**Kick-off: octocopter camera drone**

Film crews want to fly their own cinema camera instead of hiring a helicopter. We will build them an octocopter with a stabilised camera mount, 60 a year.

**Camera (given).** 4 kg with lens and battery. The body is 108 wide, 163 high and 160 long with its battery. The lens reaches 142 ahead of the body and is 140 across. The base has 3/8 and 1/4 inch tripod threads to ISO 1222, 25 mm apart.

**Flight**
- Hover for 12 minutes with this camera.
- Take-off mass under 25 kg, the limit of the operators' licence class.
- At most 2.4 m across the turning rotors, and 1.0 m high on the ground.
- Each arm must bear 125 N upward at its rotor.

**Picture**
- Pan without end, whatever the landing gear is doing; roll 45 degrees each way; tilt 120 degrees down and 45 up; all at 200 degrees a second.
- Landing gear out of the picture in flight.
- On the ground the lens clears the surface by 80 mm in any attitude.

**Safety**
- Any one motor may stop, or the flight controller fail, and the aircraft still lands under control.
- If it can no longer fly, even with its main supply dead, it comes down at 5.5 m/s or less.
- Level landings at 3 g without damage.

**Use.** Outdoors in dry weather. Crews must be able to change a damaged arm on location without soldering.

**Making.** We have a small machine shop and an assembly room. Local suppliers offer casting, moulding, sheet work, welding, composites, printing, springs, coating, machining and circuit boards. Model-aircraft and automation dealers supply electrical units.

# The design

**1. Mass and load cases**

The nominal take-off mass is 20 kg, but the estimated pieces add up to 22.8 kg, so I size lift, landing and descent for that: 224 N, or 28 N per rotor in hover. Full thrust is 56 N per rotor, twice the weight. The arm's 125 N is 2.25 times that.

**2. Eight rotors in one plane**

- Coaxial pairs on four arms could carry 960 mm propellers within 2.4 m and would hover on less power. But folding skids would pass through the lower discs, and such large blades answer slowly.
- I choose a flat ring of eight 22 inch propellers on an 800 mm radius. Neighbouring axes are 612 apart, which leaves 53 between tips. The span is 2 × (800 + 279.5) = 2,159 mm. 24 inch would also fit, with longer arms; 26 inch would need 2.52 m.
- With one motor out, the opposite rotor at 33 N, the two at right angles and the two nearest at 40 N, and the two beside the opposite one at 16 N balance weight, tilt and yaw. All stay below 56 N.
- Hover needs about 0.85 N m per motor (191 W ideal, figure of merit 0.65, 3,300 rpm) against 0.9 rated. Full thrust needs about 1.7, which is the peak.

**3. Arms and hub**

- Each arm is a 35 × 0.8 mm 6061 tube. 125 N acts 564 mm outside its root sleeve: 70.5 N m over 719 mm³ is 98 MPa. Carbon tube would save perhaps 0.3 kg in all, but thin aluminium already meets the mass limit.
- The hub is two 1.5 mm plates, 39 apart, with a milled root for each arm between them. The arm's 77 N m becomes 1.9 kN in each plate. A single plate would need to be about 10 mm thick for 100 MPa across the root's 48 mm.
- Two pinch clamps and a 2.5 mm plate carry each motor.

**4. Battery bay and height**

Two flat 22.2 V, 16 Ah packs, 40 mm high, lie either side of the pan drive. Bricks 65 high would lower the camera by 25 mm, and its ground clearance from 98 to 73.

**5. Legs that fold out of the picture**

- Two T-shaped legs swing up 70 degrees to level. They stay about 60 mm below the blades.
- A 3 g landing puts 336 N on each skid, or 80 N m at the pivot. A servo there would have to hold that. Instead, an M6 screw of 1 mm pitch pulls a 27 mm crank through two links, and locks itself.
- The force in the screw is 80 N m / 25.1 mm = 3.2 kN: 192 MPa at its 4.6 mm relief groove. The leg tube sees 161 MPa. The skid sees 256 MPa if both ends take the load. Tubes and skids are therefore 7075.
- Lifting needs about 1.7 N m (0.39 kg at 0.45 m) against 3 rated.

**6. Three equal gimbal drives**

- A direct 38 mm motor gives 0.1 N m, which 2.5 mm of camera imbalance uses up. With a 50:1 strain-wave set at 65% efficiency it gives 3 N m, and 6 at peak, in a 48 mm can. 200 degrees a second is 1,670 rpm at the motor.

| Axis | Needs | Drive gives | Bearings (6803 pair) |
|---|---|---|---|
| Pan | up to 1.2 N m to hold, with the aircraft leaning 20 degrees (22.8 kg × 16 mm × sin 20°) | 3 / 6 N m | centres 32.5 mm apart |
| Roll | 0.6 N m at 10 mm imbalance | 3 / 6 N m | centres 54.5 mm apart |
| Tilt | 0.5 N m at 10 mm imbalance | 3 / 6 N m | centres 7.5 mm apart, and again at an idler opposite |

- Roll is the hardest on its bearings: 5.7 kg hangs 150 mm ahead of the front one, which carries 210 N, or 630 N at 3 g, against a static rating of about 1 kN.
- A twelve-way slip ring makes pan endless. Slots and rows of holes in the cage balance the camera.
- Eight silicone dampers carry the gimbal, and four slack wires catch it if they tear.

**7. When something fails**

- Two flight units each have their own 5 V supply and satellite receiver. A changeover board with no processor passes on the standby's signals when the main unit's heartbeat stops.
- A 10.5 m² parachute sits on a cocked spring, which can be reset, unlike a gas charge. A separate board with its own battery and sensors stops the rotors and draws the release pin. At its peak the servo gives 2.2 N m / 10 mm = 220 N against 125 N for a dry pin.

**8. Making, at 60 a year**

No piece justifies a mould or die.
- *Laser-cut 6061:* hub plates, tray, motor plates. All flat.
- *Sawn tube:* arms, legs, skids, canister.
- *Milled 6061:* roots, clamps, leg fittings, gimbal links. Inside corners take the cutter's radius, and pinch slits are sawn from an open side.
- *Turned:* motor bases, drive cans, shafts, posts. Bearing seats carry the tight fits.
- *Powder-printed PA12:* piston, lid, sensor box.
- *Steel and bronze:* flux rings, motor shafts, lead screws and their nuts are turned, leg links laser-cut, the launch spring coiled.
- *Circuit boards:* five designs in FR4.
- *Bought:* motor stators and magnets, propellers, speed controllers, fuses, reducers, bearings, servo, packs, radios, canopy, dampers.

**9. Cables**

Hover draws 2,780 W / 22.2 V = 125 A. Heavy leads run from the packs to a central board, and a pair runs inside each arm to its speed controller. Without a fuse a short in an arm could start a fire, so a 60 A fuse sits in the plus lead just past the root: full thrust takes 45 A, and a blown fuse costs one rotor. Each arm's power and signal leads part at plugs. The gimbal's loom runs through the hollow pan, roll and idler shafts. There are no hoses.

**10. Assembly and service**

1. Build the motors, then the arms.
2. Fit boards, posts, leg drives and arms to the bottom plate; close the hub with the top plate.
3. Add radio, cocked launcher with its safety pin in, canopy, lid and masts.
4. Clamp and cross-bolt the legs.
5. Build the gimbal from its spider down, hang it under the hub with the tray, and plug it in.
6. Slide in the packs from behind, balance the camera, fit the propellers, and plug in the packs last, so that no controller is live while hands are at its propeller.

An arm comes off with six M4 screws and two plugs. Four arms also carry a parachute cord looped round the root.

**11. Check against the brief**

| Target | Verdict |
|---|---|
| 4 kg camera, ISO 1222 threads | Threads met, 25 mm apart; the cage is 163 mm high inside, like the camera, so its sides must grow |
| 12 min hover | 710 Wh × 80% / 2,780 W = 12.3 min; the arms' fuses, with the switches and pack fuses still needed, 0.3 kg together, make it 2,835 W and 12.0 min, which leaves no margin; to be tested; the remedy is 24 inch propellers, with longer arms and motors of about a tenth more torque |
| Under 25 kg | Met by estimate, to be weighed: 20 kg nominal, 22.8 by adding up the pieces, 23.1 with all fuses and switches |
| 2.4 m span, 1.0 m height | Met: 2.16 m, 0.89 m |
| 125 N per arm | Met: 98 MPa in the tube, about 102 at its wire slot (34 × 3), 76 in the motor plate, against 240 for 6061-T6 |
| Roll and tilt ranges, 200 degrees a second | Ranges met, with stops 3 degrees beyond; speed needs 17.5 V of 22.2 plus the windings' drop, which has to be worked out for low packs; excepted are pans that the aircraft must follow to keep its legs out of view |
| Endless pan, legs up or down | Turns free with 7 mm to a lowered leg at rest; about 1.2 degrees of sway uses this up, to be tested; if it sways more, the dampers must be stiffer |
| Landing gear out of picture | Met with legs raised, the aircraft level and the camera level or looking down; missed when the camera looks up, or the aircraft leans toward the view, by more than 10 to 15 degrees with a 35 mm lens, where raised legs and propellers come into view. For these shots the flight units must get a setting in which they turn the aircraft with the pan, which keeps the legs beside the view; the buyer must say whether such slower pans, with propellers still in view, will do |
| 80 mm under the lens | Met: 98 mm, less 4 for the legs' bending, leaves 14 for damper sag |
| One motor out | Thrust suffices, but five motors run above their 0.9 N m rating, at up to 1.2; how long the windings stand 1.8 times their rated heat has to be worked out and must cover the landing; heating and control to be tested |
| Flight controller failure | To be tested; a main unit that errs while its heartbeat runs isn't caught, so the pilot must get a channel that switches over |
| 5.5 m/s descent | About 5.0 with a drag coefficient of 1.4; to be tested, and below 1.17 the canopy must grow |
| 3 g level landing | Leg tubes and skids hold by calculation (161 and 256 MPa of about 480), as do the screws (192 of about 400, even annealed); the 6 mm leg pivots don't: 1.6 kN × 8.5 mm / 21.2 mm³ is 640 MPa, so these unhardened pins must become hardened ones, and are to be tested |
| Arm change, 60 a year | No soldering, but the plugs lie between the hub plates, on leads without slack; these must be longer, so that the plugs come out with the arm, and reaching them is to be tested. 60 a year isn't shown: the shop's hours have to be added up |
| Dry weather | Met once the 688 and 6803 bearings are ordered shielded, as the 6700 are; the rotor motors are open, so no rain |

**Weak spots I accept**
- The cranked gimbal moves the centre of mass up to 16 mm as it pans, which costs about 4% of thrust.
- The gimbal's post shades the video aerial toward the camera side.

**Weak spots I don't accept**
- The rotor circuit has no switch and stopping relies on the controllers' signals, so once the packs are plugged in a faulty controller could start a propeller beside someone's hands. Before release each arm's supply must get a switch that is closed only while the rotors are armed, and that a failed flight unit cannot open. How it closes softly on the controller's capacitors, and what latch holds it when a flight unit fails, have to be worked out.
- Between the packs and the arms' fuses a short meets only the packs' own protection and could still start a fire. Each pack's lead must get a fuse that carries 180 A for some seconds and breaks a dead short, and it has to be chosen. Whether the arms' fuses break a dead short of both packs is to be tested.
- The arms' fuses weigh 0.05 kg, so these switches and pack fuses must stay within 0.25 kg, or hover drops below 12 minutes. The model doesn't yet have them.
- A drop from 0.3 m, or a 3 g landing on one end of a skid, overloads the landing gear. The buyer must say whether it has to stand these, which would take thicker skids and legs.

design.py (build123d, millimetres) builds the pieces and their assembly, and ends with product, the parts list, where each made piece names the folder of its shop programs. Its other words: bodies: what moves as one, the first standing still; joins: how the copies of a body hold; joints: a tree, each at 0 in the pose drawn; stops: copies that meet at the end of a range; loops: pins that close a linkage; couples: gears, screws, belts and cables; springs: their two ends; cables: drawn only; order: each copy with the way it comes from, and how far; show: about six seconds of the product at work; bends: pressed aside as the other moves; yearly: how many are made in a year; spec: the ratings, loads, sizes and flows of such a product; drives: what moves each axis; tools: tool points with their payload; balances: it walks, flies, swims or balances. Part 1 of 5:

FILE: design.py
"""Heavy-lift flat octocopter with lifting legs, parachute launcher and three-axis cinema gimbal."""

import math
from itertools import product as pairs

from build123d import *


# ---------------------------------------------------------------- standards
PITCH = {2: 0.4, 2.5: 0.45, 3: 0.5, 4: 0.7, 6: 1.0}
CLEAR = {2: 2.4, 2.5: 2.9, 3: 3.4, 4: 4.5}
PINCH_SEAT, HEAD_SEAT, KEY_HOLE, POST_THREAD = 6, 8, 4, 10  # counterbores for M3 and M4 heads, a way for a hex key, depth of thread in posts
LEAD_IN, PRESS, SLIP, CLAMP_PLAY = 0.5, 0.03, 0.04, 0.05
SLIT, SAW_R = 1.2, 20  # pinch slits, and the radius of the saw that cuts them
SEAT, RING_FIT, JOURNAL = 0.02, 0.012, 0.008  # interference of dowels and bushes, of bearings in their seats (N7) and on their shafts (k5)
REAM_SHORT = 0.6  # a blind reamed hole is drilled this much deeper
CUTTER_R = {3: 2, 6: 3.3, 8: 4.5, 10: 5.5}  # inside corners, by the end mill that cuts them
SIDES = (1, -1)
# Every screw, set screw and locknut that enters metal is set with threadlocker.
EAST, WEST, AFT, FORE, UP, DOWN = (1, 0, 0), (-1, 0, 0), (0, 1, 0), (0, -1, 0), (0, 0, 1), (0, 0, -1)
STANDING, HANGING = (Align.CENTER, Align.CENTER, Align.MIN), (Align.CENTER, Align.CENTER, Align.MAX)


def polar(r, angle):
    return r * math.cos(math.radians(angle)), r * math.sin(math.radians(angle))


def ring_of(d, count, first=0):
    return [polar(d / 2, first + k * 360 / count) for k in range(count)]


def corners_of(x, y, about=(0, 0)):
    return [(about[0] + i * x, about[1] + j * y) for i, j in pairs(SIDES, SIDES)]


def spun(point, angle):
    return tuple(Vector(*point).rotate(Axis.Z, angle))[: len(point)]


# ---------------------------------------------------------------- hub
ARM_ANGLES = [22.5 + 45 * k for k in range(8)]
ARM_Z, HUB_GAP, PLATE_T = 664, 39, 1.5
HUB_R, HUB_FLAT = 190, 27
FLOOR_Z, ROOF_Z = ARM_Z - HUB_GAP / 2, ARM_Z + HUB_GAP / 2
BELLY_Z, DECK_Z = FLOOR_Z - PLATE_T, ROOF_Z + PLATE_T
HUB_POSTS, HUB_POST_D = corners_of(106, 106), 8
GROMMETS = {"small": (14, 10), "large": (26, 14), "long": (70, 10)}  # cable ports in the plates
BELLY_PORT, BELLY_HOLE = (0, -114), 68
POWER_BOARD_AF, POWER_BOARD_T, POWER_BOARD_LIFT = 116, 2.4, 3
POWER_BOARD_HOLES, POWER_PAD_R, POWER_PAD_GAP = ring_of(104, 4, 45), 49, 4.6
POWER_BOARD_Z = FLOOR_Z + POWER_BOARD_LIFT
BOARD_POST_D, BOARD_POST_H = 6, HUB_GAP - POWER_BOARD_LIFT - POWER_BOARD_T  # they hold the board and brace the middle of the top plate
PACK_PADS, PACK_PAD_GAP, SIGNAL_PLUG_R = {"plus": (-13, 24), "minus": (13, 24)}, 4.6, 39
POWER_PLUGS = {"signals": (0, -48), "main": (-17, -25), "standby": (17, -25), "gimbal": (0, -29), "pan": (0, -39), "right leg": (31, -22), "left leg": (-31, -22)}
FLIGHT_UNITS, FLIGHT_UNIT, PAD_T = [(-75, -75), (75, -75)], (39, 54, 15), 3
RECEIVER_AT, RECEIVER, TRIGGER_PACK_AT, TRIGGER_PACK = (-75, 75), (26, 46, 14), (75, 75), (30, 52, 14)
V_AERIAL_AT, V_AERIAL_FOOT, V_AERIAL_D, V_AERIAL_L = (0, 179), (16, 10, 7), 3, 75  # the receiver's aerials stand out behind the hub, whose plates would screen them
SOCKETS, SOCKET, SOCKET_SCREW = [(-16, 150), (16, 150)], (11, 22, 18), 16  # XT90 panel sockets
RADIO_AT, RADIO, AERIAL_X, AERIAL_H = (-88, -27), (75, 44, 18), -160, 104
RADIO_PAD, RADIO_PAD_X = (20, 40, 2), 25
SWITCH_BOARD_AT, SWITCH_BOARD, SWITCH_BOARD_LIFT = (12, -72), (96, 34, 1.6), 7
SWITCH_BOARD_HOLES = corners_of(44, 13)
CHANGEOVER_PLUGS = {"main": -28, "signals": -5.5, "trigger": 10.5, "standby": 28}  # along its rear edge
CHANGEOVER_TOP_PLUGS = {"radio": (-43, 0), "receiver": (43, 0), "stop": (36, 0)}
TRIGGER_BOARD_AT, TRIGGER_BOARD, TRIGGER_BOARD_LIFT = (0, -158), (60, 36, 1.6), 7  # its switch, lamp and charging socket face the hub's open front
TRIGGER_BOARD_HOLES, TRIGGER_PLUGS = corners_of(26, 14), {"link": -15, "battery": 1, "servo": 14}
STOP_AT, STOP_HOLE = (32, 135), 7.2  # stop button behind the canister
DECK_PORTS = {"board": ((12, -47), "long"), "mast": ((-112, 88), "small"), "rear": ((22, 100), "large"), "radio": ((-38, -22), "small")}
MASTS, MAST_ROD_D, MAST_FOOT_H, MAST_SOCKET, MAST_SEAT_H, MAST_H = [(-87, 110), (87, 110)], 5, 34, 18, 13, 190
MAST_SET_Z, PUCK_D, PUCK_H, PUCK_BOSS_D, PUCK_BOSS_Z, PUCK_BOSS_END = 27, 65, 13, 7, 6, 38

# ---------------------------------------------------------------- arm: x runs out from the hub's centre, z = 0 on the tube's axis
TUBE_D, TUBE_WALL, TUBE_START, TUBE_END = 35, 0.8, 177, 855
ROOT_START, ROOT_FACE, ROOT_END, ROOT_W, ROOT_NECK, ROOT_PORT = 160, 191, 236, 48, 26, 18
ROOT_SCREWS, ROOT_THREAD, ROOT_BOLT_X, ARM_BOLT_HOLE = [(166, 0), (182, 20), (182, -20)], 7.6, 185, 4.1
LUG_W, ROOT_LUG, ROOT_PINCH = 12, 28, [(212, -23.5), (230, -23.5)]
WIRE_SLOT_X, WIRE_SLOT = 604, (26, 14)
CLAMPS, CLAMP_T, CLAMP_OD, CLAMP_TOP, CLAMP_W, CLAMP_SCREW_Y = (753, 850), 10, 40, 21, 50, 21.5
CLAMP_SLIT_Z, CLAMP_FOOT, CLAMP_EAR = -6, -11, 8
END_RING_D, END_RING_T, END_RING_BORE, END_RING_WALL = 36, 2, 27, 1.2  # its spigot backs the tube under the outer clamp
END_RING_SPIGOT_R = TUBE_D / 2 - TUBE_WALL - SLIP
END_RING_PROFILE = [(END_RING_SPIGOT_R - END_RING_WALL, -CLAMP_T), (END_RING_SPIGOT_R, -CLAMP_T, LEAD_IN), (END_RING_SPIGOT_R, 0), (END_RING_D / 2, 0), (END_RING_D / 2, END_RING_T, 0.3), (END_RING_BORE / 2, END_RING_T),
                    (END_RING_BORE / 2, 0), (END_RING_SPIGOT_R - END_RING_WALL, 0)]
ESC_X, ESC, STRAP_W, STRAP_T, STRAP_SLOT = 669, (58, 28, 15), 20, 1, (26, 4)
PHASE_PLUG_X, PHASE_PLUG, PHASE_PITCH = 726, (26, 17, 11), 5
ARM_PLUG_X, ARM_PLUG, ARM_PLUG_PITCH, ARM_LEAD_Z = 128, (24, 15.5, 8), 7.2, 4.6  # XT60, which passes the root's port
SIGNAL_PLUG, SIGNAL_PLUG_Z = (22, 8, 5), -8  # under it, in the controller's signal lead
ARM_FUSE, ARM_FUSE_AT = (41, 9, 12), (265, 7, 5)  # in the plus lead, beside the other leads in the tube

# ---------------------------------------------------------------- rotor motor: z = 0 on its plate
MOTOR_R, MOTOR_PLATE_T, MOTOR_PORT = 800, 2.5, 14
MOTOR_Z = CLAMP_TOP + MOTOR_PLATE_T
MOTOR_HOLES, BASE_VENTS, BASE_VENT_D = ring_of(32, 4, 45), ring_of(62, 6), 13
BEARING_688 = (8, 10.6, 16, 5)
BASE_H, BASE_HUB_H, STATOR_Z, STACK_H, STATOR_D, STATOR_BORE = 27, 8, 11, 12, 72, 22  # inside of the motor
BELL_D, BELL_FOOT, BELL_STEP, BELL_TOP, BELL_BORE, BELL_SEAT = 83, 6, 24, 27.5, 79.4, 80.6
BELL_GROOVES, GROOVE_W, GROOVE_DEPTH = (9.5, 13.5, 17.5, 21.5), 1.5, 0.5
CAP_UNDER, CAP_TOP, CAP_HUB_R, CAP_RIM_R, SPOKES, SPOKE_W, GRUB_Z = 33, 40.5, 14, 37.8, 6, 7, 36.5
PROP_R, PROP_HUB_H, PROP_PILOT, PROP_HOLES, WASHER_D, WASHER_T = 279.5, 7, 4, ring_of(18, 2), 31, 2.5
# radius, leading edge, trailing edge, pitch angle, thickness, height of the blade's axis
BLADE = [(10, 9, -9, 2, 6, 3.5), (28, 10, -10, 12, 5, 3.5), (55, 15, -21, 19, 4.2, 3.2), (80, 20, -33, 19, 4, 2.8), (100, 21, -35, 16.5, 3.8, 2.6), (140, 18, -31, 13, 3.2, 2.4),
         (190, 14, -24, 10, 2.5, 2.2), (240, 9, -17, 8, 1.8, 2), (266, 3, -14, 7, 1.3, 2), (PROP_R - 0.5, -7, -12, 6.5, 0.8, 2)]
MOTOR_SEAT_PLAY = 0.02  # only the inner rings are pressed; the outer ones slide in and are bonded
MOTOR_SEAT_R, MOTOR_SHAFT_R, CAP_SEAT_R = (BEARING_688[2] + MOTOR_SEAT_PLAY) / 2, (BEARING_688[0] + JOURNAL) / 2, (BEARING_688[0] + PRESS) / 2
DIMPLE_D, DIMPLE_DEPTH = 3.2, 0.8  # the set screw's tip lies in it and carries the lift
BASE_PROFILE = [(MOTOR_SEAT_R, 0, 0.3), (22, 0, 0.3), (22, 3.5), (40, 3.5), (40, 5), (22, 5), (22, BASE_HUB_H), (12.5, BASE_HUB_H), (12.5, STATOR_Z), (STATOR_BORE / 2 - 0.02, STATOR_Z),
                (STATOR_BORE / 2 - 0.02, BASE_H, LEAD_IN), (MOTOR_SEAT_R, BASE_H, 0.3), (MOTOR_SEAT_R, BASE_H - 5), (7, BASE_H - 5), (7, 5), (MOTOR_SEAT_R, 5)]
RING_PROFILE = [(BELL_BORE / 2, BELL_FOOT, 0.3), (BELL_D / 2, BELL_FOOT, 0.3), (BELL_D / 2, BELL_TOP, 0.3), (BELL_SEAT / 2, BELL_TOP, 0.3), (BELL_SEAT / 2, BELL_STEP), (BELL_BORE / 2, BELL_STEP)]
CAP_PROFILE = [(4, CAP_UNDER, 0.3), (CAP_HUB_R, CAP_UNDER), (CAP_RIM_R, 26), (CAP_RIM_R, BELL_STEP), (BELL_SEAT / 2 + PRESS, BELL_STEP, 0.3), (BELL_SEAT / 2 + PRESS, 28), (CAP_HUB_R, CAP_TOP - 1), (CAP_HUB_R, CAP_TOP), (4, CAP_TOP)]
CLIP_6 = (6, 12, 0.7)
SHIM_T = 0.5
MOTOR_SHAFT_PROFILE = [(0, -MOTOR_PLATE_T), (MOTOR_SHAFT_R, -MOTOR_PLATE_T, 0.3), (MOTOR_SHAFT_R, BASE_H), (5, BASE_H), (5, CAP_UNDER), (CAP_SEAT_R, CAP_UNDER), (CAP_SEAT_R, CAP_TOP - 0.5, 0.3), (PROP_PILOT / 2 - 0.02, CAP_TOP - 0.5),
                       (PROP_PILOT / 2 - 0.02, CAP_TOP + PROP_HUB_H + 2, 0.3), (0, CAP_TOP + PROP_HUB_H + 2)]
MOTOR_SHAFT_GROOVES = [(CLIP_6[0] / 2, -SHIM_T - CLIP_6[2] - 0.05, -SHIM_T)]

# ---------------------------------------------------------------- landing gear, right side; rated for a landing of 3 g
SPLAY, LEG_D, LEG_TUBE_L, SKID_D, SKID_L, SKID_CAP_D, SKID_CAP_L, GEAR_WALL = 20.7, 22, 655, 14, 552, 17, 16, 1.5
SLEEVE_D, SLEEVE_LUG, LUG_H, LUG_SCREW_X = 26, 21, 10, -16.5
SOCKET_FLOOR, SOCKET_END, TEE_FLOOR, TEE_TOP, TEE_L, TEE_DECK, TEE_EAR, TEE_R = 9, 44, 11, 46, 44, 9, 16, 8.2
TEE_SCREWS = [(11.5, 17.5), (11.5, -17.5)]
LEG_BOLT_IN, LEG_BOLT_HOLE, LEG_BOLT_SEAT, LEG_BOLT_Y = 10, 3.1, 7, 12.5  # a cross bolt near each end of the tube keeps the skid level
SOCKET_BOLT_Z, TEE_BOLT_Z = -SOCKET_FLOOR - LEG_BOLT_IN, TEE_FLOOR + LEG_BOLT_IN
LEG_L = SOCKET_FLOOR + LEG_TUBE_L + TEE_FLOOR
PIVOT_X, PIVOT_Z, PIVOT_D, BUSH_OD, BUSH_L = 177, SKID_CAP_D / 2 + LEG_L * math.cos(math.radians(SPLAY)), 6, 8, 10
LEG_LIFT = 70  # the raised legs lie level, and the skids stay 60 under the blades
CRANK_R, CRANK_START, CRANK_W, LINK_L, LINK_T, LINK_W, PIN_D, EYE_PLAY = 27, 20, 21, 48, 2.5, 14, 6, 0.05  # the lifting drive
FRAME_START, FRAME_END, FRAME_W, CHANNEL_W, MOTOR_WALL, THRUST_WALL, EAR_X = 72, 191, 39, 27, 76, (90, 97), 162
FRAME_SCREWS_BELOW, FRAME_SCREWS_ABOVE = corners_of(29, 16.5, (122, 0)), corners_of(43, 16.5, (136, 0))
GEAR_MOTOR_D, GEAR_MOTOR_L, GEAR_MOTOR_HOLES = 22, 50, ring_of(17, 2)
NUT_D, TRUNNION_D, TRUNNION_END, NUT_THREAD, NUT_SLEEVE = 14, 8, CHANNEL_W / 2 - 0.1, 7, (3.2, 6, 2)  # a screw holds a sleeve on each trunnion, which runs in the frame's slot
NUT_PROFILE = [(0, -TRUNNION_END), (TRUNNION_D / 2, -TRUNNION_END, 0.3), (TRUNNION_D / 2, -CRANK_W / 2), (NUT_D / 2, -CRANK_W / 2), (NUT_D / 2, CRANK_W / 2), (TRUNNION_D / 2, CRANK_W / 2), (TRUNNION_D / 2, TRUNNION_END, 0.3), (0, TRUNNION_END)]
SCREW_START, SCREW_END, SCREW_PILOT, SCREW_SET_X, THRUST_BUSH = 79, 145, 4, 84, (8, 10, 14, 1)
THRUST_WASHER = (8.2, 14, 1)
LIMIT_SWITCH, LIMIT_SCREW_Z, LIMIT_LEAD, LIMIT_SLOT = (8, 5, 16), 10, 3, (5, 2.2)  # each senses a nut pin this far before its middle, and is set in its slot
LIMIT_RELIEF = (13, 10, 4)  # a pocket keeps the frame's metal out of each switch's field


def crank_pin(lift):
    reach, rise = polar(CRANK_R, 90 - CRANK_START + lift)
    return PIVOT_X + reach, PIVOT_Z + rise


def nut_x(lift):
    x, z = crank_pin(lift)
    return x - math.sqrt(LINK_L**2 - (z - ARM_Z) ** 2)


NUT_OUT, NUT_IN = nut_x(0), nut_x(LEG_LIFT)
LIMITS = (round(NUT_IN) - LIMIT_LEAD, round(NUT_OUT) + LIMIT_LEAD)
COLLAR_X, WASHER_X = THRUST_WALL[1] + THRUST_BUSH[3], THRUST_WALL[0] - THRUST_WASHER[2]
LEAD_SCREW_PROFILE = [(1.5, SCREW_START), (4 - SLIP / 2, SCREW_START, 0.3), (4 - SLIP / 2, COLLAR_X), (6.5, COLLAR_X), (6.5, COLLAR_X + 2.5), (3, COLLAR_X + 2.5), (3, SCREW_END, 0.6), (2.2, SCREW_END),
                      (2.2, SCREW_END + SCREW_PILOT), (0, SCREW_END + SCREW_PILOT), (0, SCREW_START + 9), (1.5, SCREW_START + 9)]
LEAD_SCREW_GROOVES = [(CLIP_6[0] / 2, WASHER_X - CLIP_6[2] - 0.1, WASHER_X - 0.05), (2.3, COLLAR_X + 2.5, COLLAR_X + 4.5)]

# ---------------------------------------------------------------- battery bay
POST_H, POST_D, TRAY_T = 51, 8, 2.5
TRAY_Z = BELLY_Z - POST_H
PACK, PACK_X, PACK_STRAPS, MAT, MAT_Y = (102, 222, 40), 82, (-46, 46), (90, 28, 3), 70
POST_X = [PACK_X + s * (PACK[0] / 2 + 1 + POST_D / 2) for s in SIDES]  # the posts guide each pack on both sides
POSTS, HANGER_Y, HANGER, HANGER_SCREW_X = corners_of(POST_X[0], 66) + corners_of(POST_X[1], 83, (0, 8)), -94, (80, 8), 32
PACK_Y = HANGER_Y + HANGER[1] / 2 + PACK[1] / 2
GIMBAL_PLUG, GIMBAL_PLUG_AT, GIMBAL_PLUG_DROP = (12, 22, 7), (9, -68), 14  # the gimbal's two leads part here, between the packs
TRAY, TRAY_PORT, TRAY_WINDOW = (290, 200), (84, 62), (80, 104)

# ---------------------------------------------------------------- parachute launcher: z = 0 on its base plate; its inside
CANISTER_AT, CANISTER_D, CANISTER_WALL, CANISTER_H, CANISTER_POST_H, BASE_T = (63, 15), 118, 1, 172, 17, 3
CANISTER_Z, CANISTER_BORE = DECK_Z + CANISTER_POST_H + BASE_T, CANISTER_D - 2 * CANISTER_WALL
CANISTER_EARS, COLLAR_SCREWS, COLLAR_H, COLLAR_BORE = ring_of(140, 4, 45), ring_of(109, 4, 22.5), 8, 102
SPRING_D, SPRING_WIRE, SPRING_COILS, SPRING_FITTED, SPRING_FREE = 100, 4, 3, 36, 175
PISTON_T, PISTON_SKIRT, PISTON_CUP, CUP_WALL, PISTON_HUB_D, PISTON_RIB, PISTON_R = 3, 26, 45, 1.2, 18, (3, 10), CANISTER_BORE / 2 - 0.4
ROD_D, ROD_END, ROD_TOP = 8, -17.5, SPRING_FITTED - PISTON_RIB[1]
# Both pins pass beside the rod's axis and lie in ring grooves, so the piston latches however it is turned.
RELEASE_D, RELEASE_X, RELEASE_Z = 3, 3.5, -12.5
SAFETY_D, SAFETY_Y, SAFETY_Z, SAFETY_TIP, SAFETY_L, SAFETY_RING = 2, -3.2, -6.5, -10, 80, (16, 1.2)  # the safety pin is drawn before take-off
ROD_GROOVES = [(abs(aside) - d / 2 - 0.1, z - d / 2 - 0.15, z + d / 2 + 0.15) for d, aside, z in ((RELEASE_D, RELEASE_X, RELEASE_Z), (SAFETY_D, SAFETY_Y, SAFETY_Z))]
PISTON_STROKE, CANOPY_H, CANOPY_R = SPRING_FREE - SPRING_FITTED, 130, PISTON_R - CUP_WALL - 0.4
GUIDE, GUIDE_Y, GUIDE_SCREWS = (17, 42, 14), 12, [(-3.5, 12), (-3.5, 27)]
RIM_D, RIM_BORE, RIM_LAP, RIM_LIP, HINGE_ANGLE, HINGE_R, HINGE_Z, HINGE_W, KNUCKLE_W, HINGE_D = 123, CANISTER_BORE + 0.2, 6, 8, 231, 65.5, 5, 20, 8, 3  # the mouth has no ledge
RIM_LUG, RIM_LUG_ANGLE, RISER_ANGLE, RISER_W, RISER_FLOOR = (4, 8), 325, 110, 12, 0.5
LID_T, LID_OPEN, LID_PLUG_Z, LID_RING, LID_RING_Z, LID_SQUEEZE, LID_TAB = 2, 97.5, 2.8, (112.6, 2.5), 5.3, 0.3, (10, 20)
HORN_OFFSET, HORN_R, HORN_SWING, SERVO_Y, SERVO, SERVO_SHAFT_X, SERVO_HOLES, SERVO_DROP, SERVO_LIFT = RELEASE_X + 9, 10, 90, 72, (35, 15, 30), 10, 42, 5, 3
SERVO_AT, HORN_Z, HORN_T, SERVO_SPLINE = (HORN_OFFSET + SERVO_SHAFT_X, SERVO_Y), -3.5, 3.5, (5.9, 5.3, 25, 2.5)  # spline: tips, roots, teeth, length
RELEASE_TRAVEL = 2 * polar(HORN_R, HORN_SWING / 2)[1]
SPOOL_D, SPOOL_ROOT, SPOOL_L, SPOOL_GROOVE, SPOOL_Y = 10, 4.8, 7.2, 3.2, SERVO_Y - RELEASE_TRAVEL / 2  # the collar on the release pin, in whose groove the horn's pin runs
RELEASE_TIP, RELEASE_END, RELEASE_THREAD, HORN_PIN = -7, 73, 15, (3.3, 2.7)

# ---------------------------------------------------------------- gimbal: origin where its axes cross, y runs back from the lens
GIMBAL_Z, GIMBAL_YAW = 305, 28
DAMPER_D, DAMPER_H, DAMPERS = 22, 18, ring_of(268, 4, 45) + ring_of(320, 4, 45)
SAFETY_WIRE_R, SAFETY_WIRE_HOLE = 147, 2.5  # a loop through tray and spider between each pair of dampers
SAFETY_WIRES = ring_of(2 * SAFETY_WIRE_R, 4, 45)
SPIDER_T, SPIDER_ARM_W, SPIDER_HUB_D, NECK_SCREWS = 6, 22, 86, ring_of(76, 4)
SPIDER_Z = TRAY_Z - TRAY_T - DAMPER_H
PAN_FACE, ROLL_FACE, TILT_FACE = 244, 225, 95  # where each drive sits on its link
SPAN = {"pan": 40, "roll": 62, "tilt": 15}  # the link's length round its two bearings
HUB_T = {"pan": 27, "roll": 14, "tilt": 8.5}  # the driven link's thickness on the shaft
SPACER_T, NECK_D, NECK_CUP_D, NECK_RIM_D, NECK_RIM_T = 1.5, 34, 67, 84, 4
NECK_HOLE_D, NECK_HOLE_Z = 6, -28
NECK_TOP = SPIDER_Z - GIMBAL_Z - PAN_FACE
BEAM_W, RIB, WINDOW_R, LAP_H, KNEE_Y, KNEE_Z, POST_FOOT = 28, 3, 3, 18, 72, 108, 19
BEAM_TOP = PAN_FACE - SPAN["pan"] - SPACER_T
BEAM_UNDER, POST_FRONT, POST_REAR = BEAM_TOP - HUB_T["pan"], ROLL_FACE - SPAN["roll"], ROLL_FACE - 6
LAP_SCREWS_Y = [POST_FRONT + 12 + 15 * k for k in range(3)]
BRACKET_Z, BRACKET_TOP, BRACKET_HALF, BRACKET_T, BRACKET_SCREWS, PILLAR_R = 32, 47, 13, 4, [(9.5, 41), (-9.5, 41)], 7
TRANSMITTER_AT, TRANSMITTER_Z, TRANSMITTER = (-29, POST_REAR + PILLAR_R), 57, (21, 30)
BAR_REAR = POST_FRONT - SPACER_T
BAR_FRONT, BAR_HALF, BAR_H, BAR_WAIST, BAR_SCREWS_Z = BAR_REAR - HUB_T["roll"], TILT_FACE - SPAN["tilt"], 70, 34, (-29, -15, 15, 29)
DOWEL_D, DOWEL_L, DOWEL_PLAY, BAR_DOWELS_Z = 3, 14, 0.01, (-22, 22)  # they bring the two tilt shafts in line
BAR_MID, YOKE_ARM_H, YOKE_FLARE, YOKE_STEP, YOKE_HEAD_Z = (BAR_FRONT + BAR_REAR) / 2, 30, 96, 5, -9.5
CAGE_HALF = BAR_HALF - SPACER_T - HUB_T["tilt"]
CAGE_SIDE_T, CAGE_FRONT, CAGE_REAR, CAGE_TOP, CAGE_FLOOR, CAGE_PLATE_T = 8, -49, -2, 62, -101, 6
CAGE_SCREWS, CAGE_NOTCH = corners_of(CAGE_HALF - CAGE_SIDE_T / 2, 15, (0, CAGE_FRONT + 24)), (14, 23)  # room for the tilt shafts' locknuts
SLIDE_Y, SLIDE_SCREWS_Z, SLIDE_SLOT, SLIDE_NUT_DEPTH, SLIDE_SEAT = CAGE_FRONT + 20, (20, -20), (-50, 28), 4, 4.2
INDEX_Y, INDEX_D, INDEX_ROW, INDEX_SCREWS_Z, INDEX_SCREW = CAGE_FRONT + 5, 2.5, range(-52, 21, 8), (12, -12), (8, 2)  # dog points in the row of holes set both sides to one height; thread, point
ROLL_RANGE, TILT_RANGE = (-45, 45), (-120, 45)
TILT_STOP_R, TILT_STOP_L, STOP_GROOVE, STOP_SPARE = 20, 12, (4, 2.5), 3  # a pin in a groove ends the tilt just beyond its range
ROLL_STOP, ROLL_STOP_Z, ROLL_STUD = (12, 12), 43, 7  # a buffer on the post meets the yoke bar at 48 degrees each way
CAMERA_X, CAMERA_Y, LENS_AT, LENS_FRONT, LENS_D, MOUNT_SQUARE = (-54, 54), (-43, 79), (0, 22), -185, 140, 88
CAMERA_SCREWS, CAMERA_SCREW_L = {"3/8-16": (9.525, 25.4 / 16, 31), "1/4-20": (6.35, 25.4 / 20, 6)}, CAGE_PLATE_T + 4.5  # UNC tripod threads: size, pitch, y; they stand out 4.5 as in ISO 1222
SENSOR_BOX_AT, SENSOR_BOX, SENSOR_BOX_WALL, SENSOR_BOX_SCREWS = (-43, -19), (46, 54, 21), 2, [(17.5, 21.5), (-17.5, 0)]
CONTROL_BOARD, CONTROL_BOARD_HOLES, CONTROL_BOARD_Z = (30, 38, 1.6), [(12, -16), (-12, 16)], 7
CONTROL_BOARD_AT = (3, -3)

# ---------------------------------------------------------------- gimbal drive, one size for all three axes: z = 0 on the link; its inside
FLANGE_D, FLANGE_T, FLANGE_HOLES, PILOT_D, PILOT_H, CAN_D = 62, 3, ring_of(55, 4, 45), 45, 1.5, 48
SPIGOT_H = PILOT_H - 0.3  # the spigot only centres, and the flange bears
BEARING_6803, BEARING_6700, HEAD_T, SHOULDER_D = (17, 19.9, 26, 5), (10, 11.8, 15, 4), 2.5, 23
# The reducer is the size 11 cup set (CSF-11-2A) with a one-piece wave generator; it makes the cans 7.5 longer than the idler's cover
SPLINE_Z, WEB_Z, WEB_TOP, CAN_H, END_PLATE_TOP, DRIVE_H, IDLER_H = 14.5, 19.5, 25, 35.5, 39.5, 49, 41.5
SPLINE_D, SPLINE_HOLES, CUP_D, CUP_BOSS_D, CUP_HOLES, WAVE_Z, WAVE_T, REDUCTION = 40, ring_of(35, 6), 28, 17.8, ring_of(12, 6), 12.3, 6.7, 50
FRAMELESS_D, FRAMELESS_Z, FRAMELESS_H, CAP_HOLES = 38, 26, 9, ring_of(43, 3)
LEAD_PORT, LEAD_NOTCH_W, PLUG_PORT, PLUG_PORT_D = (15, 0), 3.5, (13.5, 0), 8.2  # the stator's plugs pass the end plate, and their leads slip into the board's notch
SERVO_BOARD_D, SERVO_BOARD_BORE, SERVO_BOARD_T, SERVO_BOARD_HOLES, SERVO_BOARD_Z = 37, 11, 1.2, ring_of(30, 2, 90), END_PLATE_TOP + 1.8
CABLE_TUBE_D, CABLE_TUBE_IN, CABLE_TUBE_TOP, SLIP_RING_D, CAP_PORT_Z, CAP_PORT_D = 6, 8, DRIVE_H - 3.5, 12.5, DRIVE_H - 5, 7  # the supply plug passes the cap's port before its split bush goes in
IDLER_PORT_Z, CABLE_TUBE_WALL = 20, 0.5
MAGNET_D, MAGNET_H = 10, 5  # flush with the cable tube's end, its middle level with the encoder
LOCKNUT = (15, 25, 5)  # KM2, M15 x 1
OUTPUT_SEAT_R, OUTPUT_R, ROTOR_SEAT_R, ROTOR_R = (d / 2 for bearing in (BEARING_6803, BEARING_6700) for d in (bearing[2] - RING_FIT, bearing[0] + JOURNAL))
CAN_PROFILE = [(20.5, -SPIGOT_H), (PILOT_D / 2 - SLIP / 2, -SPIGOT_H, 0.3), (PILOT_D / 2 - SLIP / 2, 0), (FLANGE_D / 2, 0), (FLANGE_D / 2, FLANGE_T, 0.3), (CAN_D / 2, FLANGE_T), (CAN_D / 2, CAN_H, 0.3),
               (FRAMELESS_D / 2, CAN_H, 0.3), (FRAMELESS_D / 2, WEB_TOP), (ROTOR_SEAT_R, WEB_TOP, 0.3), (ROTOR_SEAT_R, WEB_TOP - 4), (6.6, WEB_TOP - 4), (6.6, WEB_Z),
               (SPLINE_D / 2, WEB_Z), (SPLINE_D / 2, SPLINE_Z, 0.3), (20.5, SPLINE_Z)]
END_PLATE_PROFILE = [(ROTOR_SEAT_R, CAN_H - 0.5, 0.3), (FRAMELESS_D / 2 - SLIP / 2, CAN_H - 0.5), (FRAMELESS_D / 2 - SLIP / 2, CAN_H), (CAN_D / 2, CAN_H, 0.3), (CAN_D / 2, END_PLATE_TOP, 0.3),
                     (FRAMELESS_D / 2 - SLIP / 2, END_PLATE_TOP), (FRAMELESS_D / 2 - SLIP / 2, END_PLATE_TOP + 1.5, 0.3), (6.6, END_PLATE_TOP + 1.5), (6.6, CAN_H + 4), (ROTOR_SEAT_R, CAN_H + 4)]
ROTOR_SHAFT_PROFILE = [(3.3, WAVE_Z), (ROTOR_R, WAVE_Z, 0.3), (ROTOR_R, WEB_TOP), (5.8, WEB_TOP), (5.8, FRAMELESS_Z), (10, FRAMELESS_Z), (10, FRAMELESS_Z + 1), (8.98, FRAMELESS_Z + 1), (8.98, CAN_H - 1, 0.3),
                       (5.8, CAN_H - 1), (5.8, CAN_H), (ROTOR_R, CAN_H), (ROTOR_R, CAN_H + 4, 0.3), (3.3, CAN_H + 4)]
IDLER_COVER_PROFILE = [(21, -SPIGOT_H), *CAN_PROFILE[1:6], (CAN_D / 2, IDLER_H, 1), (0, IDLER_H), (0, IDLER_H - 1.5), (21, IDLER_H - 1.5)]
NECK_PROFILE = [(OUTPUT_SEAT_R, -SPAN["pan"], LEAD_IN), (NECK_D / 2, -SPAN["pan"], LEAD_IN), (NECK_D / 2, -6), (NECK_CUP_D / 2, -6, 1), (NECK_CUP_D / 2, NECK_TOP), (NECK_RIM_D / 2, NECK_TOP), (NECK_RIM_D / 2, NECK_TOP + NECK_RIM_T, 0.3),
                (FLANGE_D / 2 + 0.75, NECK_TOP + NECK_RIM_T, LEAD_IN), (FLANGE_D / 2 + 0.75, 0), (PILOT_D / 2, 0, 0.3), (PILOT_D / 2, -PILOT_H), (OUTPUT_SEAT_R, -PILOT_H, LEAD_IN), (OUTPUT_SEAT_R, -HEAD_T - 5), (SHOULDER_D / 2, -HEAD_T - 5),
                (SHOULDER_D / 2, 5 - SPAN["pan"]), (OUTPUT_SEAT_R, 5 - SPAN["pan"])]
COLLAR_PROFILE = [(COLLAR_BORE / 2, 0), (CANISTER_BORE / 2 - 0.1, 0), (CANISTER_BORE / 2 - 0.1, COLLAR_H, LEAD_IN), (COLLAR_BORE / 2, COLLAR_H, 1)]
ROD_PROFILE = [(0, ROD_END), (ROD_D / 2 - 0.05, ROD_END, 1.2), (ROD_D / 2 - 0.05, 0), (6, 0), (6, ROD_TOP, 0.3), (0, ROD_TOP)]
SPOOL_PROFILE = [(RELEASE_D / 2, -SPOOL_L / 2), (SPOOL_D / 2, -SPOOL_L / 2), (SPOOL_D / 2, SPOOL_L / 2, 0.3), (RELEASE_D / 2, SPOOL_L / 2)]
SPOOL_GROOVES = [(SPOOL_ROOT / 2, -SPOOL_GROOVE / 2, SPOOL_GROOVE / 2)]
MAST_FOOT_PROFILE = [(0, 0), (13, 0), (13, 3, LEAD_IN), (7, 4), (6, 16), (6, MAST_FOOT_H, 1.5), (0, MAST_FOOT_H)]
MAST_SEAT_PROFILE = [(0, 0), (3.8, 0), (4.5, MAST_SEAT_H - 4), (16, MAST_SEAT_H - 2), (16, MAST_SEAT_H), (0, MAST_SEAT_H)]
WASHER_PROFILE = [(PROP_PILOT / 2, 0), (WASHER_D / 2, 0), (WASHER_D / 2, WASHER_T, 0.8), (PROP_PILOT / 2, WASHER_T)]


def nut_seat(axis):
    return -SPAN[axis] - SPACER_T - HUB_T[axis]


def set_screw_z(axis):
    return nut_seat(axis) + HUB_T[axis] / 2 + (1 if axis == "tilt" else 0)


def output_profile(axis):
    end, step = nut_seat(axis) - 6, nut_seat(axis) + 2.5
    return [(4, end, 0.3), (LOCKNUT[0] / 2, end, 0.6), (LOCKNUT[0] / 2, step), (OUTPUT_R, step, 0.3), (OUTPUT_R, -HEAD_T), (9.9, -HEAD_T), (9.9, 0, 0.3), ((CABLE_TUBE_D + SLIP) / 2, 0, 0.3),
            ((CABLE_TUBE_D + SLIP) / 2, -CABLE_TUBE_IN - REAM_SHORT), (2.5, -CABLE_TUBE_IN - REAM_SHORT), (2.5, -12), (4, -12.55)]


def output_grooves(axis):
    return [(6.7, nut_seat(axis) + 0.5, nut_seat(axis) + 2.5)]


def cap_profile(bore):
    return [(FRAMELESS_D / 2, END_PLATE_TOP, 0.3), (CAN_D / 2, END_PLATE_TOP, 0.3), (CAN_D / 2, DRIVE_H, 0.3), (bore / 2, DRIVE_H), (bore / 2, DRIVE_H - 1.5), (FRAMELESS_D / 2, DRIVE_H - 1.5)]


def spacer_profile(length):
    return [(8.55, 0), (9.9, 0), (9.9, length), (8.55, length)]


def sleeve_length(axis):
    """Between the two inner rings, so that the locknut clamps them without loading the balls."""
    return SPAN[axis] - HEAD_T - 2 * BEARING_6803[3]


def post_profile(d, height):
    return [(0, 0), (d / 2, 0, 0.3), (d / 2, height, 0.3), (0, height)]


# ---------------------------------------------------------------- features
def chamfered(profile):
    """The corners of a turned profile; a third number chamfers that corner."""
    points = []
    for before, corner, after in zip(profile[-1:] + profile[:-1], profile, profile[1:] + profile[:1]):
        here = Vector(*corner[:2])
        points += [tuple(here + (Vector(*other[:2]) - here).normalized() * corner[2])[:2] for other in (before, after)] if len(corner) > 2 else [corner]
    return points


def outline(points, plane=Plane.XY, radius=0):
    """A closed polygon as a face on that plane."""
    face = Face(Wire.make_polygon([Vector(*p) for p in points]))
    face = face if face.normal_at().Z > 0 else -face
    return plane * (face.fillet_2d(radius, face.vertices()) if radius else face)


def turn(profile, grooves=(), mode=Mode.ADD):
    """Revolves (radius, z) corners about Z, and cuts grooves given as (root radius, from, to)."""
    revolve(outline(chamfered(profile), Plane.XZ), Axis.Z, mode=mode)
    for root, low, high in grooves:
        revolve(outline([(root, low), (root + 3, low), (root + 3, high), (root, high)], Plane.XZ), Axis.Z, mode=Mode.SUBTRACT)


def facing(normal, points):
    """Places on a face with that outward normal, for holes and for their screws."""
    return [Plane(p, z_dir=normal).location for p in points]


def level(points, z, normal=UP):
    return facing(normal, [(x, y, z) for x, y in points])


def drill(places, d, depth, lead_in=0):
    with Locations(*places):
        Cylinder(d / 2, depth, align=HANGING, mode=Mode.SUBTRACT)
        if lead_in:
            Cone(d / 2, d / 2 + lead_in, lead_in, align=HANGING, mode=Mode.SUBTRACT)


def tap(places, size, depth):
    """A blind thread, with the tapping drill three pitches deeper."""
    drill(places, size, depth)
    drill(places, size - PITCH[size], depth + 3 * PITCH[size])


def countersink(places, size, depth):
    drill(places, CLEAR[size], depth, lead_in=(2.24 * size - CLEAR[size]) / 2)


def block(x, y, z, mode=Mode.ADD):
    """A box between two values on each axis."""
    with Locations((sum(x) / 2, sum(y) / 2, sum(z) / 2)):
        Box(abs(x[1] - x[0]), abs(y[1] - y[0]), abs(z[1] - z[0]), mode=mode)


def window(triangle, plane, rib=RIB):
    """A triangular truss window, half a rib inside the three corners."""
    a, b, c = (Vector(*p) for p in triangle)
    sides = [(b - c).length, (c - a).length, (a - b).length]
    centre = (a * sides[0] + b * sides[1] + c * sides[2]) / sum(sides)
    inradius = (b - a).cross(c - a).length / sum(sides)
    return outline([tuple(centre + (p - centre) * (1 - rib / 2 / inradius))[:2] for p in (a, b, c)], plane, min(WINDOW_R, inradius - rib / 2 - 0.4))


def cross_brace(quad, plane):
    """The four windows between a bay's diagonals."""
    middle = tuple(sum(v) / 4 for v in zip(*quad))
    return [window((p, q, middle), plane) for p, q in zip(quad, quad[1:] + quad[:1])]


def round_inside(sketch, cutter):
    """Gives the inside corners of the sketch's outline the radius that this end mill leaves."""
    face = sketch.faces()[0]
    edges = face.outer_wire().order_edges()
    sharp = [a @ 1 for a, b in zip(edges, [*edges[1:], edges[0]]) if (a % 1).get_angle(b % 0) > 12 and not face.is_inside(a @ 1 + (b % 0 - a % 1).normalized() * 0.1)]
    fillet([v for v in sketch.vertices() if any((Vector(v) - p).length < 0.001 for p in sharp)], CUTTER_R[cutter])


def saw_slit(start, end, plane):
    """What a slitting saw takes out as its centre runs from start to end."""
    a, b = Vector(*start), Vector(*end)
    with BuildSketch(plane) as cut:
        with Locations((a + b) / 2):
            SlotCenterToCenter((b - a).length, 2 * SAW_R, rotation=math.degrees(math.atan2((b - a).Y, (b - a).X)))
    extrude(cut.sketch, SLIT / 2, both=True, mode=Mode.SUBTRACT)


def pinch_holes(points):
    """M3 across a slit lug: clear on the +y side, tapped on the other."""
    drill(facing(AFT, [(x, LUG_W / 2, z) for x, z in points]), CLEAR[3], LUG_W / 2)
    drill(facing(AFT, [(x, 0, z) for x, z in points]), 3, LUG_W / 2)


def drive_seat(plane, span, flange_t):
    """Pilot, two 6803 bearing seats and the flange's threads, in a link that carries a gimbal drive."""
    drill([plane.location], PILOT_D, PILOT_H, 0.3)
    drill([plane.offset(-PILOT_H).location], 2 * OUTPUT_SEAT_R, HEAD_T + 5 - PILOT_H, LEAD_IN)
    drill([plane.location], SHOULDER_D, span)
    drill([plane.offset(-span).location * Rot(180, 0, 0)], 2 * OUTPUT_SEAT_R, 5, LEAD_IN)
    places = [plane.location * Pos(*p) for p in FLANGE_HOLES]
    drill(places, 2.5, flange_t) if flange_t < 10 else tap(places, 2.5, 6)


def make_turned(profile, grooves=()):
    with BuildPart() as piece:
        turn(profile, grooves)
    return piece.part


def make_tube(d, wall, length):
    with BuildPart() as tube:
        with BuildSketch():
            Circle(d / 2)
            Circle(d / 2 - wall, mode=Mode.SUBTRACT)
        extrude(amount=length)
    return tube.part


# ---------------------------------------------------------------- hub pieces
HUB_OUTLINE = [spun((HUB_R, s * HUB_FLAT), a) for a in ARM_ANGLES for s in (-1, 1)]
ROOT_HOLES = [spun(p, a) for a in ARM_ANGLES for p in ROOT_SCREWS]
CANISTER_POSTS = [(CANISTER_AT[0] + x, CANISTER_AT[1] + y) for x, y in CANISTER_EARS]
SWITCH_BOARD_POSTS = [(SWITCH_BOARD_AT[0] + x, SWITCH_BOARD_AT[1] + y) for x, y in SWITCH_BOARD_HOLES]
TRIGGER_BOARD_POSTS = [(TRIGGER_BOARD_AT[0] + x, TRIGGER_BOARD_AT[1] + y) for x, y in TRIGGER_BOARD_HOLES]
HANGER_SCREWS = [(s * HANGER_SCREW_X, HANGER_Y) for s in SIDES]
SOCKET_SCREWS = [(x, y + s * SOCKET_SCREW) for x, y in SOCKETS for s in SIDES]


def both_sides(points):
    return [(s * x, s * y) for s in SIDES for x, y in points]


def strap_slots(batteries, width):
    return [(x + s * (width / 2 + 1.5), y) for x, y in batteries for s in SIDES]


def deck_ports(size):
    return [place for place, kind in DECK_PORTS.values() if kind == size]


def make_top_plate():
    with BuildPart() as plate:
        extrude(outline(HUB_OUTLINE, radius=30), PLATE_T)
        with BuildSketch():
            for place, size in DECK_PORTS.values():
                with Locations(place):
                    SlotOverall(*GROMMETS[size])
        extrude(amount=PLATE_T, mode=Mode.SUBTRACT)
        drill(level(both_sides(FRAME_SCREWS_ABOVE) + CANISTER_POSTS + SWITCH_BOARD_POSTS + POWER_BOARD_HOLES, PLATE_T), CLEAR[3], PLATE_T)
        drill(level(ROOT_HOLES + HUB_POSTS + MASTS, PLATE_T), CLEAR[4], PLATE_T)
        drill(level([STOP_AT], PLATE_T), STOP_HOLE, PLATE_T)
    return plate.part


def make_bottom_plate():
    with BuildPart() as plate:
        extrude(outline(HUB_OUTLINE, radius=30), PLATE_T)
        with BuildSketch():
            with Locations(*[(s * (EAR_X + 25), 0) for s in SIDES]):
                RectangleRounded(60, FRAME_W + 3, 2)  # the leg frames' ears pass here
            with Locations(BELLY_PORT):
                SlotOverall(*GROMMETS["large"])
            with Locations(*SOCKETS):
                RectangleRounded(SOCKET[0] + 1, SOCKET[1] + 1, 2)
            Circle(BELLY_HOLE / 2)  # air for the power board
            with Locations(*strap_slots([TRIGGER_PACK_AT], TRIGGER_PACK[0])):
                SlotOverall(*STRAP_SLOT, rotation=90)
        extrude(amount=PLATE_T, mode=Mode.SUBTRACT)
        drill(level(both_sides(FRAME_SCREWS_BELOW) + POSTS + HANGER_SCREWS + POWER_BOARD_HOLES + TRIGGER_BOARD_POSTS, PLATE_T), CLEAR[3], PLATE_T)
        drill(level(ROOT_HOLES + HUB_POSTS, PLATE_T), CLEAR[4], PLATE_T)
        drill(level(SOCKET_SCREWS, PLATE_T), CLEAR[2.5], PLATE_T)
    return plate.part


def make_post(d, height, size):
    with BuildPart() as post:
        turn(post_profile(d, height))
        ends = facing(UP, [(0, 0, height)]) + facing(DOWN, [(0, 0, 0)])
        tap(ends, size, POST_THREAD)
    return post.part


def make_hub_post():
    return make_post(HUB_POST_D, HUB_GAP, 4)


def make_board_post():
    return make_post(BOARD_POST_D, BOARD_POST_H, 3)


def make_tray_post():
    return make_post(POST_D, POST_H, 3)


def make_canister_post():
    return make_post(POST_D, CANISTER_POST_H, 3)


def make_tray_hanger():
    """Front support of the tray, and the stop that the packs slide against."""
    with BuildPart() as hanger:
        with BuildSketch(Plane.XZ):
            with Locations((0, POST_H / 2)):
                Rectangle(HANGER[0], POST_H)
            with Locations((0, POST_H - 14)):
                RectangleRounded(48, 18, 5, mode=Mode.SUBTRACT)
        extrude(amount=HANGER[1] / 2, both=True)
        tap([p for s in SIDES for p in facing(UP, [(s * HANGER_SCREW_X, 0, POST_H)]) + facing(DOWN, [(s * HANGER_SCREW_X, 0, 0)])], 3, POST_THREAD)
    return hanger.part


def make_battery_tray():
    with BuildPart() as tray:
        with BuildSketch() as shape:
            Rectangle(*TRAY)
            with PolarLocations(140, 4, 45):
                SlotCenterToCenter(40, DAMPER_D + 2)
            fillet([v for v in shape.vertices() if abs(abs(v.Y) - TRAY[1] / 2) < 0.01], 2.5)
            SlotOverall(*TRAY_PORT, rotation=90, mode=Mode.SUBTRACT)
            with Locations(*strap_slots([(s * PACK_X, y) for s in SIDES for y in PACK_STRAPS], PACK[0])):
                SlotOverall(*STRAP_SLOT, rotation=90, mode=Mode.SUBTRACT)
            with Locations(*[(s * PACK_X, 0) for s in SIDES]):
                RectangleRounded(*TRAY_WINDOW, 14, mode=Mode.SUBTRACT)
        extrude(amount=-TRAY_T)
        drill(level(POSTS + HANGER_SCREWS, 0), CLEAR[3], TRAY_T)
        drill(level(SAFETY_WIRES, 0), SAFETY_WIRE_HOLE, TRAY_T)
        countersink(level(DAMPERS, 0), 3, TRAY_T)
    return tray.part

def make_board(sketch, thickness, holes, size):
    with BuildPart() as board:
        extrude(sketch, thickness)
        drill(level(holes, thickness), size + 0.2, thickness)
    return board.part


POWER_BOARD_OUTLINE = ring_of(POWER_BOARD_AF / math.cos(math.pi / 8), 8)


PACK_LEADS = [[(x + s * PACK_PAD_GAP, y) for s in SIDES] for x, y in PACK_PADS.values()]
ARM_LEADS = [[spun((POWER_PAD_R, s * POWER_PAD_GAP), angle) for s in SIDES] for angle in ARM_ANGLES]


def make_power_board():
    with BuildSketch() as shape:
        add(outline(POWER_BOARD_OUTLINE))
        for leads, d in ((PACK_LEADS, 4.4), (ARM_LEADS, 3.75)):  # plated holes for 8 and 12 AWG
            with Locations(*[p for pair in leads for p in pair]):
                Circle(d / 2, mode=Mode.SUBTRACT)
    return make_board(shape.sketch, POWER_BOARD_T, POWER_BOARD_HOLES, 3)


def make_changeover_board():
    return make_board(Rectangle(*SWITCH_BOARD[:2]), SWITCH_BOARD[2], SWITCH_BOARD_HOLES, 3)


def make_trigger_board():
    return make_board(Rectangle(*TRIGGER_BOARD[:2]), TRIGGER_BOARD[2], TRIGGER_BOARD_HOLES, 3)


def make_servo_board():
    with BuildSketch() as disc:
        Circle(SERVO_BOARD_D / 2)
        Circle(SERVO_BOARD_BORE / 2, mode=Mode.SUBTRACT)
        with Locations((SERVO_BOARD_D / 2, 0)):
            SlotCenterToCenter(SERVO_BOARD_D - 2 * LEAD_PORT[0], LEAD_NOTCH_W, mode=Mode.SUBTRACT)
    return make_board(disc.sketch, SERVO_BOARD_T, SERVO_BOARD_HOLES, 2)


def make_gimbal_control_board():
    return make_board(Rectangle(*CONTROL_BOARD[:2]), CONTROL_BOARD[2], CONTROL_BOARD_HOLES, 2.2)


def make_mast_foot():
    with BuildPart() as foot:
        turn(MAST_FOOT_PROFILE)
        drill(facing(UP, [(0, 0, MAST_FOOT_H)]), MAST_ROD_D + 0.1, MAST_SOCKET)
        tap(facing(DOWN, [(0, 0, 0)]), 4, POST_THREAD)
        drill(facing(AFT, [(0, 6, MAST_SET_Z)]), 3, 6)
    return foot.part


MAST_ROD_L = MAST_H - (MAST_FOOT_H - MAST_SOCKET) - 4


def make_mast_rod():
    with BuildPart() as rod:
        Cylinder(MAST_ROD_D / 2, MAST_ROD_L, align=STANDING)
    return rod.part


def make_mast_seat():
    with BuildPart() as seat:
        turn(MAST_SEAT_PROFILE)
        drill(facing(DOWN, [(0, 0, 0)]), MAST_ROD_D + 0.1, MAST_SEAT_H - 4)
    return seat.part


# ---------------------------------------------------------------- arm pieces
ROOT_SAW = [(x, -(TUBE_D / 2 - 1 + SAW_R)) for x in (ROOT_END + SAW_R + 3, ROOT_FACE + 13)]
CLAMP_SAW = [(x, -(TUBE_D / 2 - 2.5 + SAW_R)) for x in (-CLAMP_T / 2 - SAW_R, CLAMP_T / 2 + SAW_R)]


def make_arm_root():
    with BuildPart() as root:
        plan = [(ROOT_START, ROOT_NECK / 2), (TUBE_START - 2, ROOT_W / 2), (ROOT_FACE, ROOT_W / 2)]
        extrude(outline(plan + [(x, -y) for x, y in plan[::-1]]), HUB_GAP / 2, both=True)
        with BuildSketch(Plane.YZ.offset(ROOT_FACE)) as sleeve:
            Circle(HUB_GAP / 2)
            with Locations((0, -ROOT_LUG / 2)):
                Rectangle(LUG_W, ROOT_LUG)
            round_inside(sleeve, 10)
        extrude(amount=ROOT_END - ROOT_FACE)
        extrude(outline([(ROOT_FACE, -HUB_GAP / 2 - 1), (ROOT_FACE + 14, -ROOT_LUG), (ROOT_FACE, -ROOT_LUG)], Plane.XZ), ROOT_W, both=True, mode=Mode.SUBTRACT)
        drill(facing(EAST, [(ROOT_END, 0, 0)]), TUBE_D + CLAMP_PLAY, ROOT_END - TUBE_START, LEAD_IN)
        drill(facing(WEST, [(ROOT_START, 0, 0)]), ROOT_PORT, TUBE_START - ROOT_START, LEAD_IN)
        saw_slit(*ROOT_SAW, Plane.XZ)
        drill(facing(AFT, [(x, LUG_W, z) for x, z in ROOT_PINCH]), PINCH_SEAT, LUG_W / 2)
        pinch_holes(ROOT_PINCH)
        drill(facing(AFT, [(ROOT_BOLT_X, ROOT_W / 2, 0)]), ARM_BOLT_HOLE, ROOT_W)
        drill(level(ROOT_SCREWS[:1], HUB_GAP / 2) + level(ROOT_SCREWS[:1], -HUB_GAP / 2, DOWN), 4, HUB_GAP / 2)
        tap(level(ROOT_SCREWS[1:], HUB_GAP / 2) + level(ROOT_SCREWS[1:], -HUB_GAP / 2, DOWN), 4, ROOT_THREAD)
    return root.part


def make_arm_tube():
    with BuildPart() as tube:
        with BuildSketch(Plane.YZ.offset(TUBE_START)):
            Circle(TUBE_D / 2)
            Circle(TUBE_D / 2 - TUBE_WALL, mode=Mode.SUBTRACT)
        extrude(amount=TUBE_END - TUBE_START)
        with BuildSketch():
            with Locations((WIRE_SLOT_X, 0)):
                SlotOverall(*WIRE_SLOT)
        extrude(amount=TUBE_D, mode=Mode.SUBTRACT)
        drill(facing(AFT, [(ROOT_BOLT_X, TUBE_D / 2, 0)]), ARM_BOLT_HOLE, TUBE_D)
    return tube.part


def make_end_ring():
    return make_turned(END_RING_PROFILE)


def make_tip_clamp():
    with BuildPart() as clamp:
        with BuildSketch(Plane.YZ) as shape:
            Circle(CLAMP_OD / 2)
            with Locations((0, CLAMP_TOP - CLAMP_EAR / 2)):
                Rectangle(CLAMP_W, CLAMP_EAR)
            with Locations((-CLAMP_W / 4, (CLAMP_TOP + CLAMP_FOOT) / 2)):
                Rectangle(CLAMP_W / 2, CLAMP_TOP - CLAMP_FOOT)
            with Locations((CLAMP_OD / 4, CLAMP_TOP / 2)):
                Rectangle(CLAMP_OD / 2 - 4, CLAMP_TOP)
            round_inside(shape, 6)
        extrude(amount=CLAMP_T / 2, both=True)
        drill(facing(EAST, [(CLAMP_T / 2, 0, 0)]), TUBE_D + CLAMP_PLAY, CLAMP_T, LEAD_IN)
        drill(facing(WEST, [(-CLAMP_T / 2, 0, 0)]), TUBE_D + CLAMP_PLAY, 1, LEAD_IN)
        saw_slit(*CLAMP_SAW, Plane.XY.offset(CLAMP_SLIT_Z))
        drill(level([(0, CLAMP_SCREW_Y)], CLAMP_TOP), 3, CLAMP_EAR + 1)
        tap(level([(0, -CLAMP_SCREW_Y)], CLAMP_TOP), 3, 7)
        tap(level([(0, -CLAMP_SCREW_Y)], CLAMP_FOOT, DOWN), 3, 13)
        drill(level([(0, -CLAMP_SCREW_Y)], CLAMP_FOOT, DOWN), CLEAR[3], CLAMP_SLIT_Z - CLAMP_FOOT)
    return clamp.part


PLATE_SCREWS = [(x - MOTOR_R, s * CLAMP_SCREW_Y) for x in CLAMPS for s in SIDES]


def make_motor_plate():
    with BuildPart() as plate:
        with BuildSketch():
            with Locations((sum(CLAMPS) / 2 - MOTOR_R, 0)):
                RectangleRounded(CLAMPS[1] - CLAMPS[0] + CLAMP_T, CLAMP_W + 2, 4)
        extrude(amount=MOTOR_PLATE_T)
        drill(level([(0, 0)], MOTOR_PLATE_T), MOTOR_PORT, MOTOR_PLATE_T)
        drill(level(MOTOR_HOLES, MOTOR_PLATE_T), CLEAR[4], MOTOR_PLATE_T)
        drill(level(PLATE_SCREWS, MOTOR_PLATE_T), CLEAR[3], MOTOR_PLATE_T)
    return plate.part


def make_motor_base():
    with BuildPart() as base:
        turn(BASE_PROFILE)
        drill(level(MOTOR_HOLES, BASE_HUB_H), 4, BASE_HUB_H)
        drill(level(BASE_VENTS, 5), BASE_VENT_D, 1.5)
    return base.part


RING_GROOVES = [(BELL_D / 2 - GROOVE_DEPTH, z - GROOVE_W / 2, z + GROOVE_W / 2) for z in BELL_GROOVES]


def make_flux_ring():
    return make_turned(RING_PROFILE, RING_GROOVES)


def make_bell_cap():
    """Its spigot is knurled for the flux ring."""
    with BuildPart() as cap:
        turn(CAP_PROFILE)
        with BuildSketch() as vents:
            Circle(CAP_RIM_R - 0.3)
            Circle(CAP_HUB_R + 0.5, mode=Mode.SUBTRACT)
            with PolarLocations(CAP_RIM_R / 2, SPOKES):
                Rectangle(CAP_RIM_R + 2, SPOKE_W, mode=Mode.SUBTRACT)
            fillet(vents.vertices(), CUTTER_R[6])
        extrude(amount=CAP_TOP, mode=Mode.SUBTRACT)
        drill(level(PROP_HOLES, CAP_TOP), 3, CAP_TOP - CAP_UNDER)
        drill(facing(AFT, [(0, CAP_HUB_R + 1, GRUB_Z)]), 3, CAP_HUB_R + 1)
    return cap.part


def make_motor_shaft():
    with BuildPart() as shaft:
        turn(MOTOR_SHAFT_PROFILE, MOTOR_SHAFT_GROOVES)
        drill(facing(AFT, [(0, CAP_SEAT_R, GRUB_Z)]), DIMPLE_D, DIMPLE_DEPTH)
    return shaft.part


def make_propeller_washer():
    with BuildPart() as washer:
        turn(WASHER_PROFILE)
        drill(level(PROP_HOLES, WASHER_T), CLEAR[3], WASHER_T)
    return washer.part


# ---------------------------------------------------------------- landing gear pieces
SAW_X = -(LEG_D / 2 - 1 + SAW_R)
SOCKET_SAW, TEE_SAW = [(SAW_X, z) for z in (-SOCKET_END - SAW_R - 3, -SOCKET_END + 20)], [(SAW_X, z) for z in (TEE_TOP + SAW_R + 3, TEE_TOP - 20)]
SKID_SAW = [(SKID_D / 2 - 1 + SAW_R, s * (TEE_L / 2 + SAW_R + 1)) for s in SIDES]
SOCKET_PINCH, TEE_PINCH = (LUG_SCREW_X, -SOCKET_END + LUG_H / 2), (LUG_SCREW_X, TEE_TOP - LUG_H / 2)
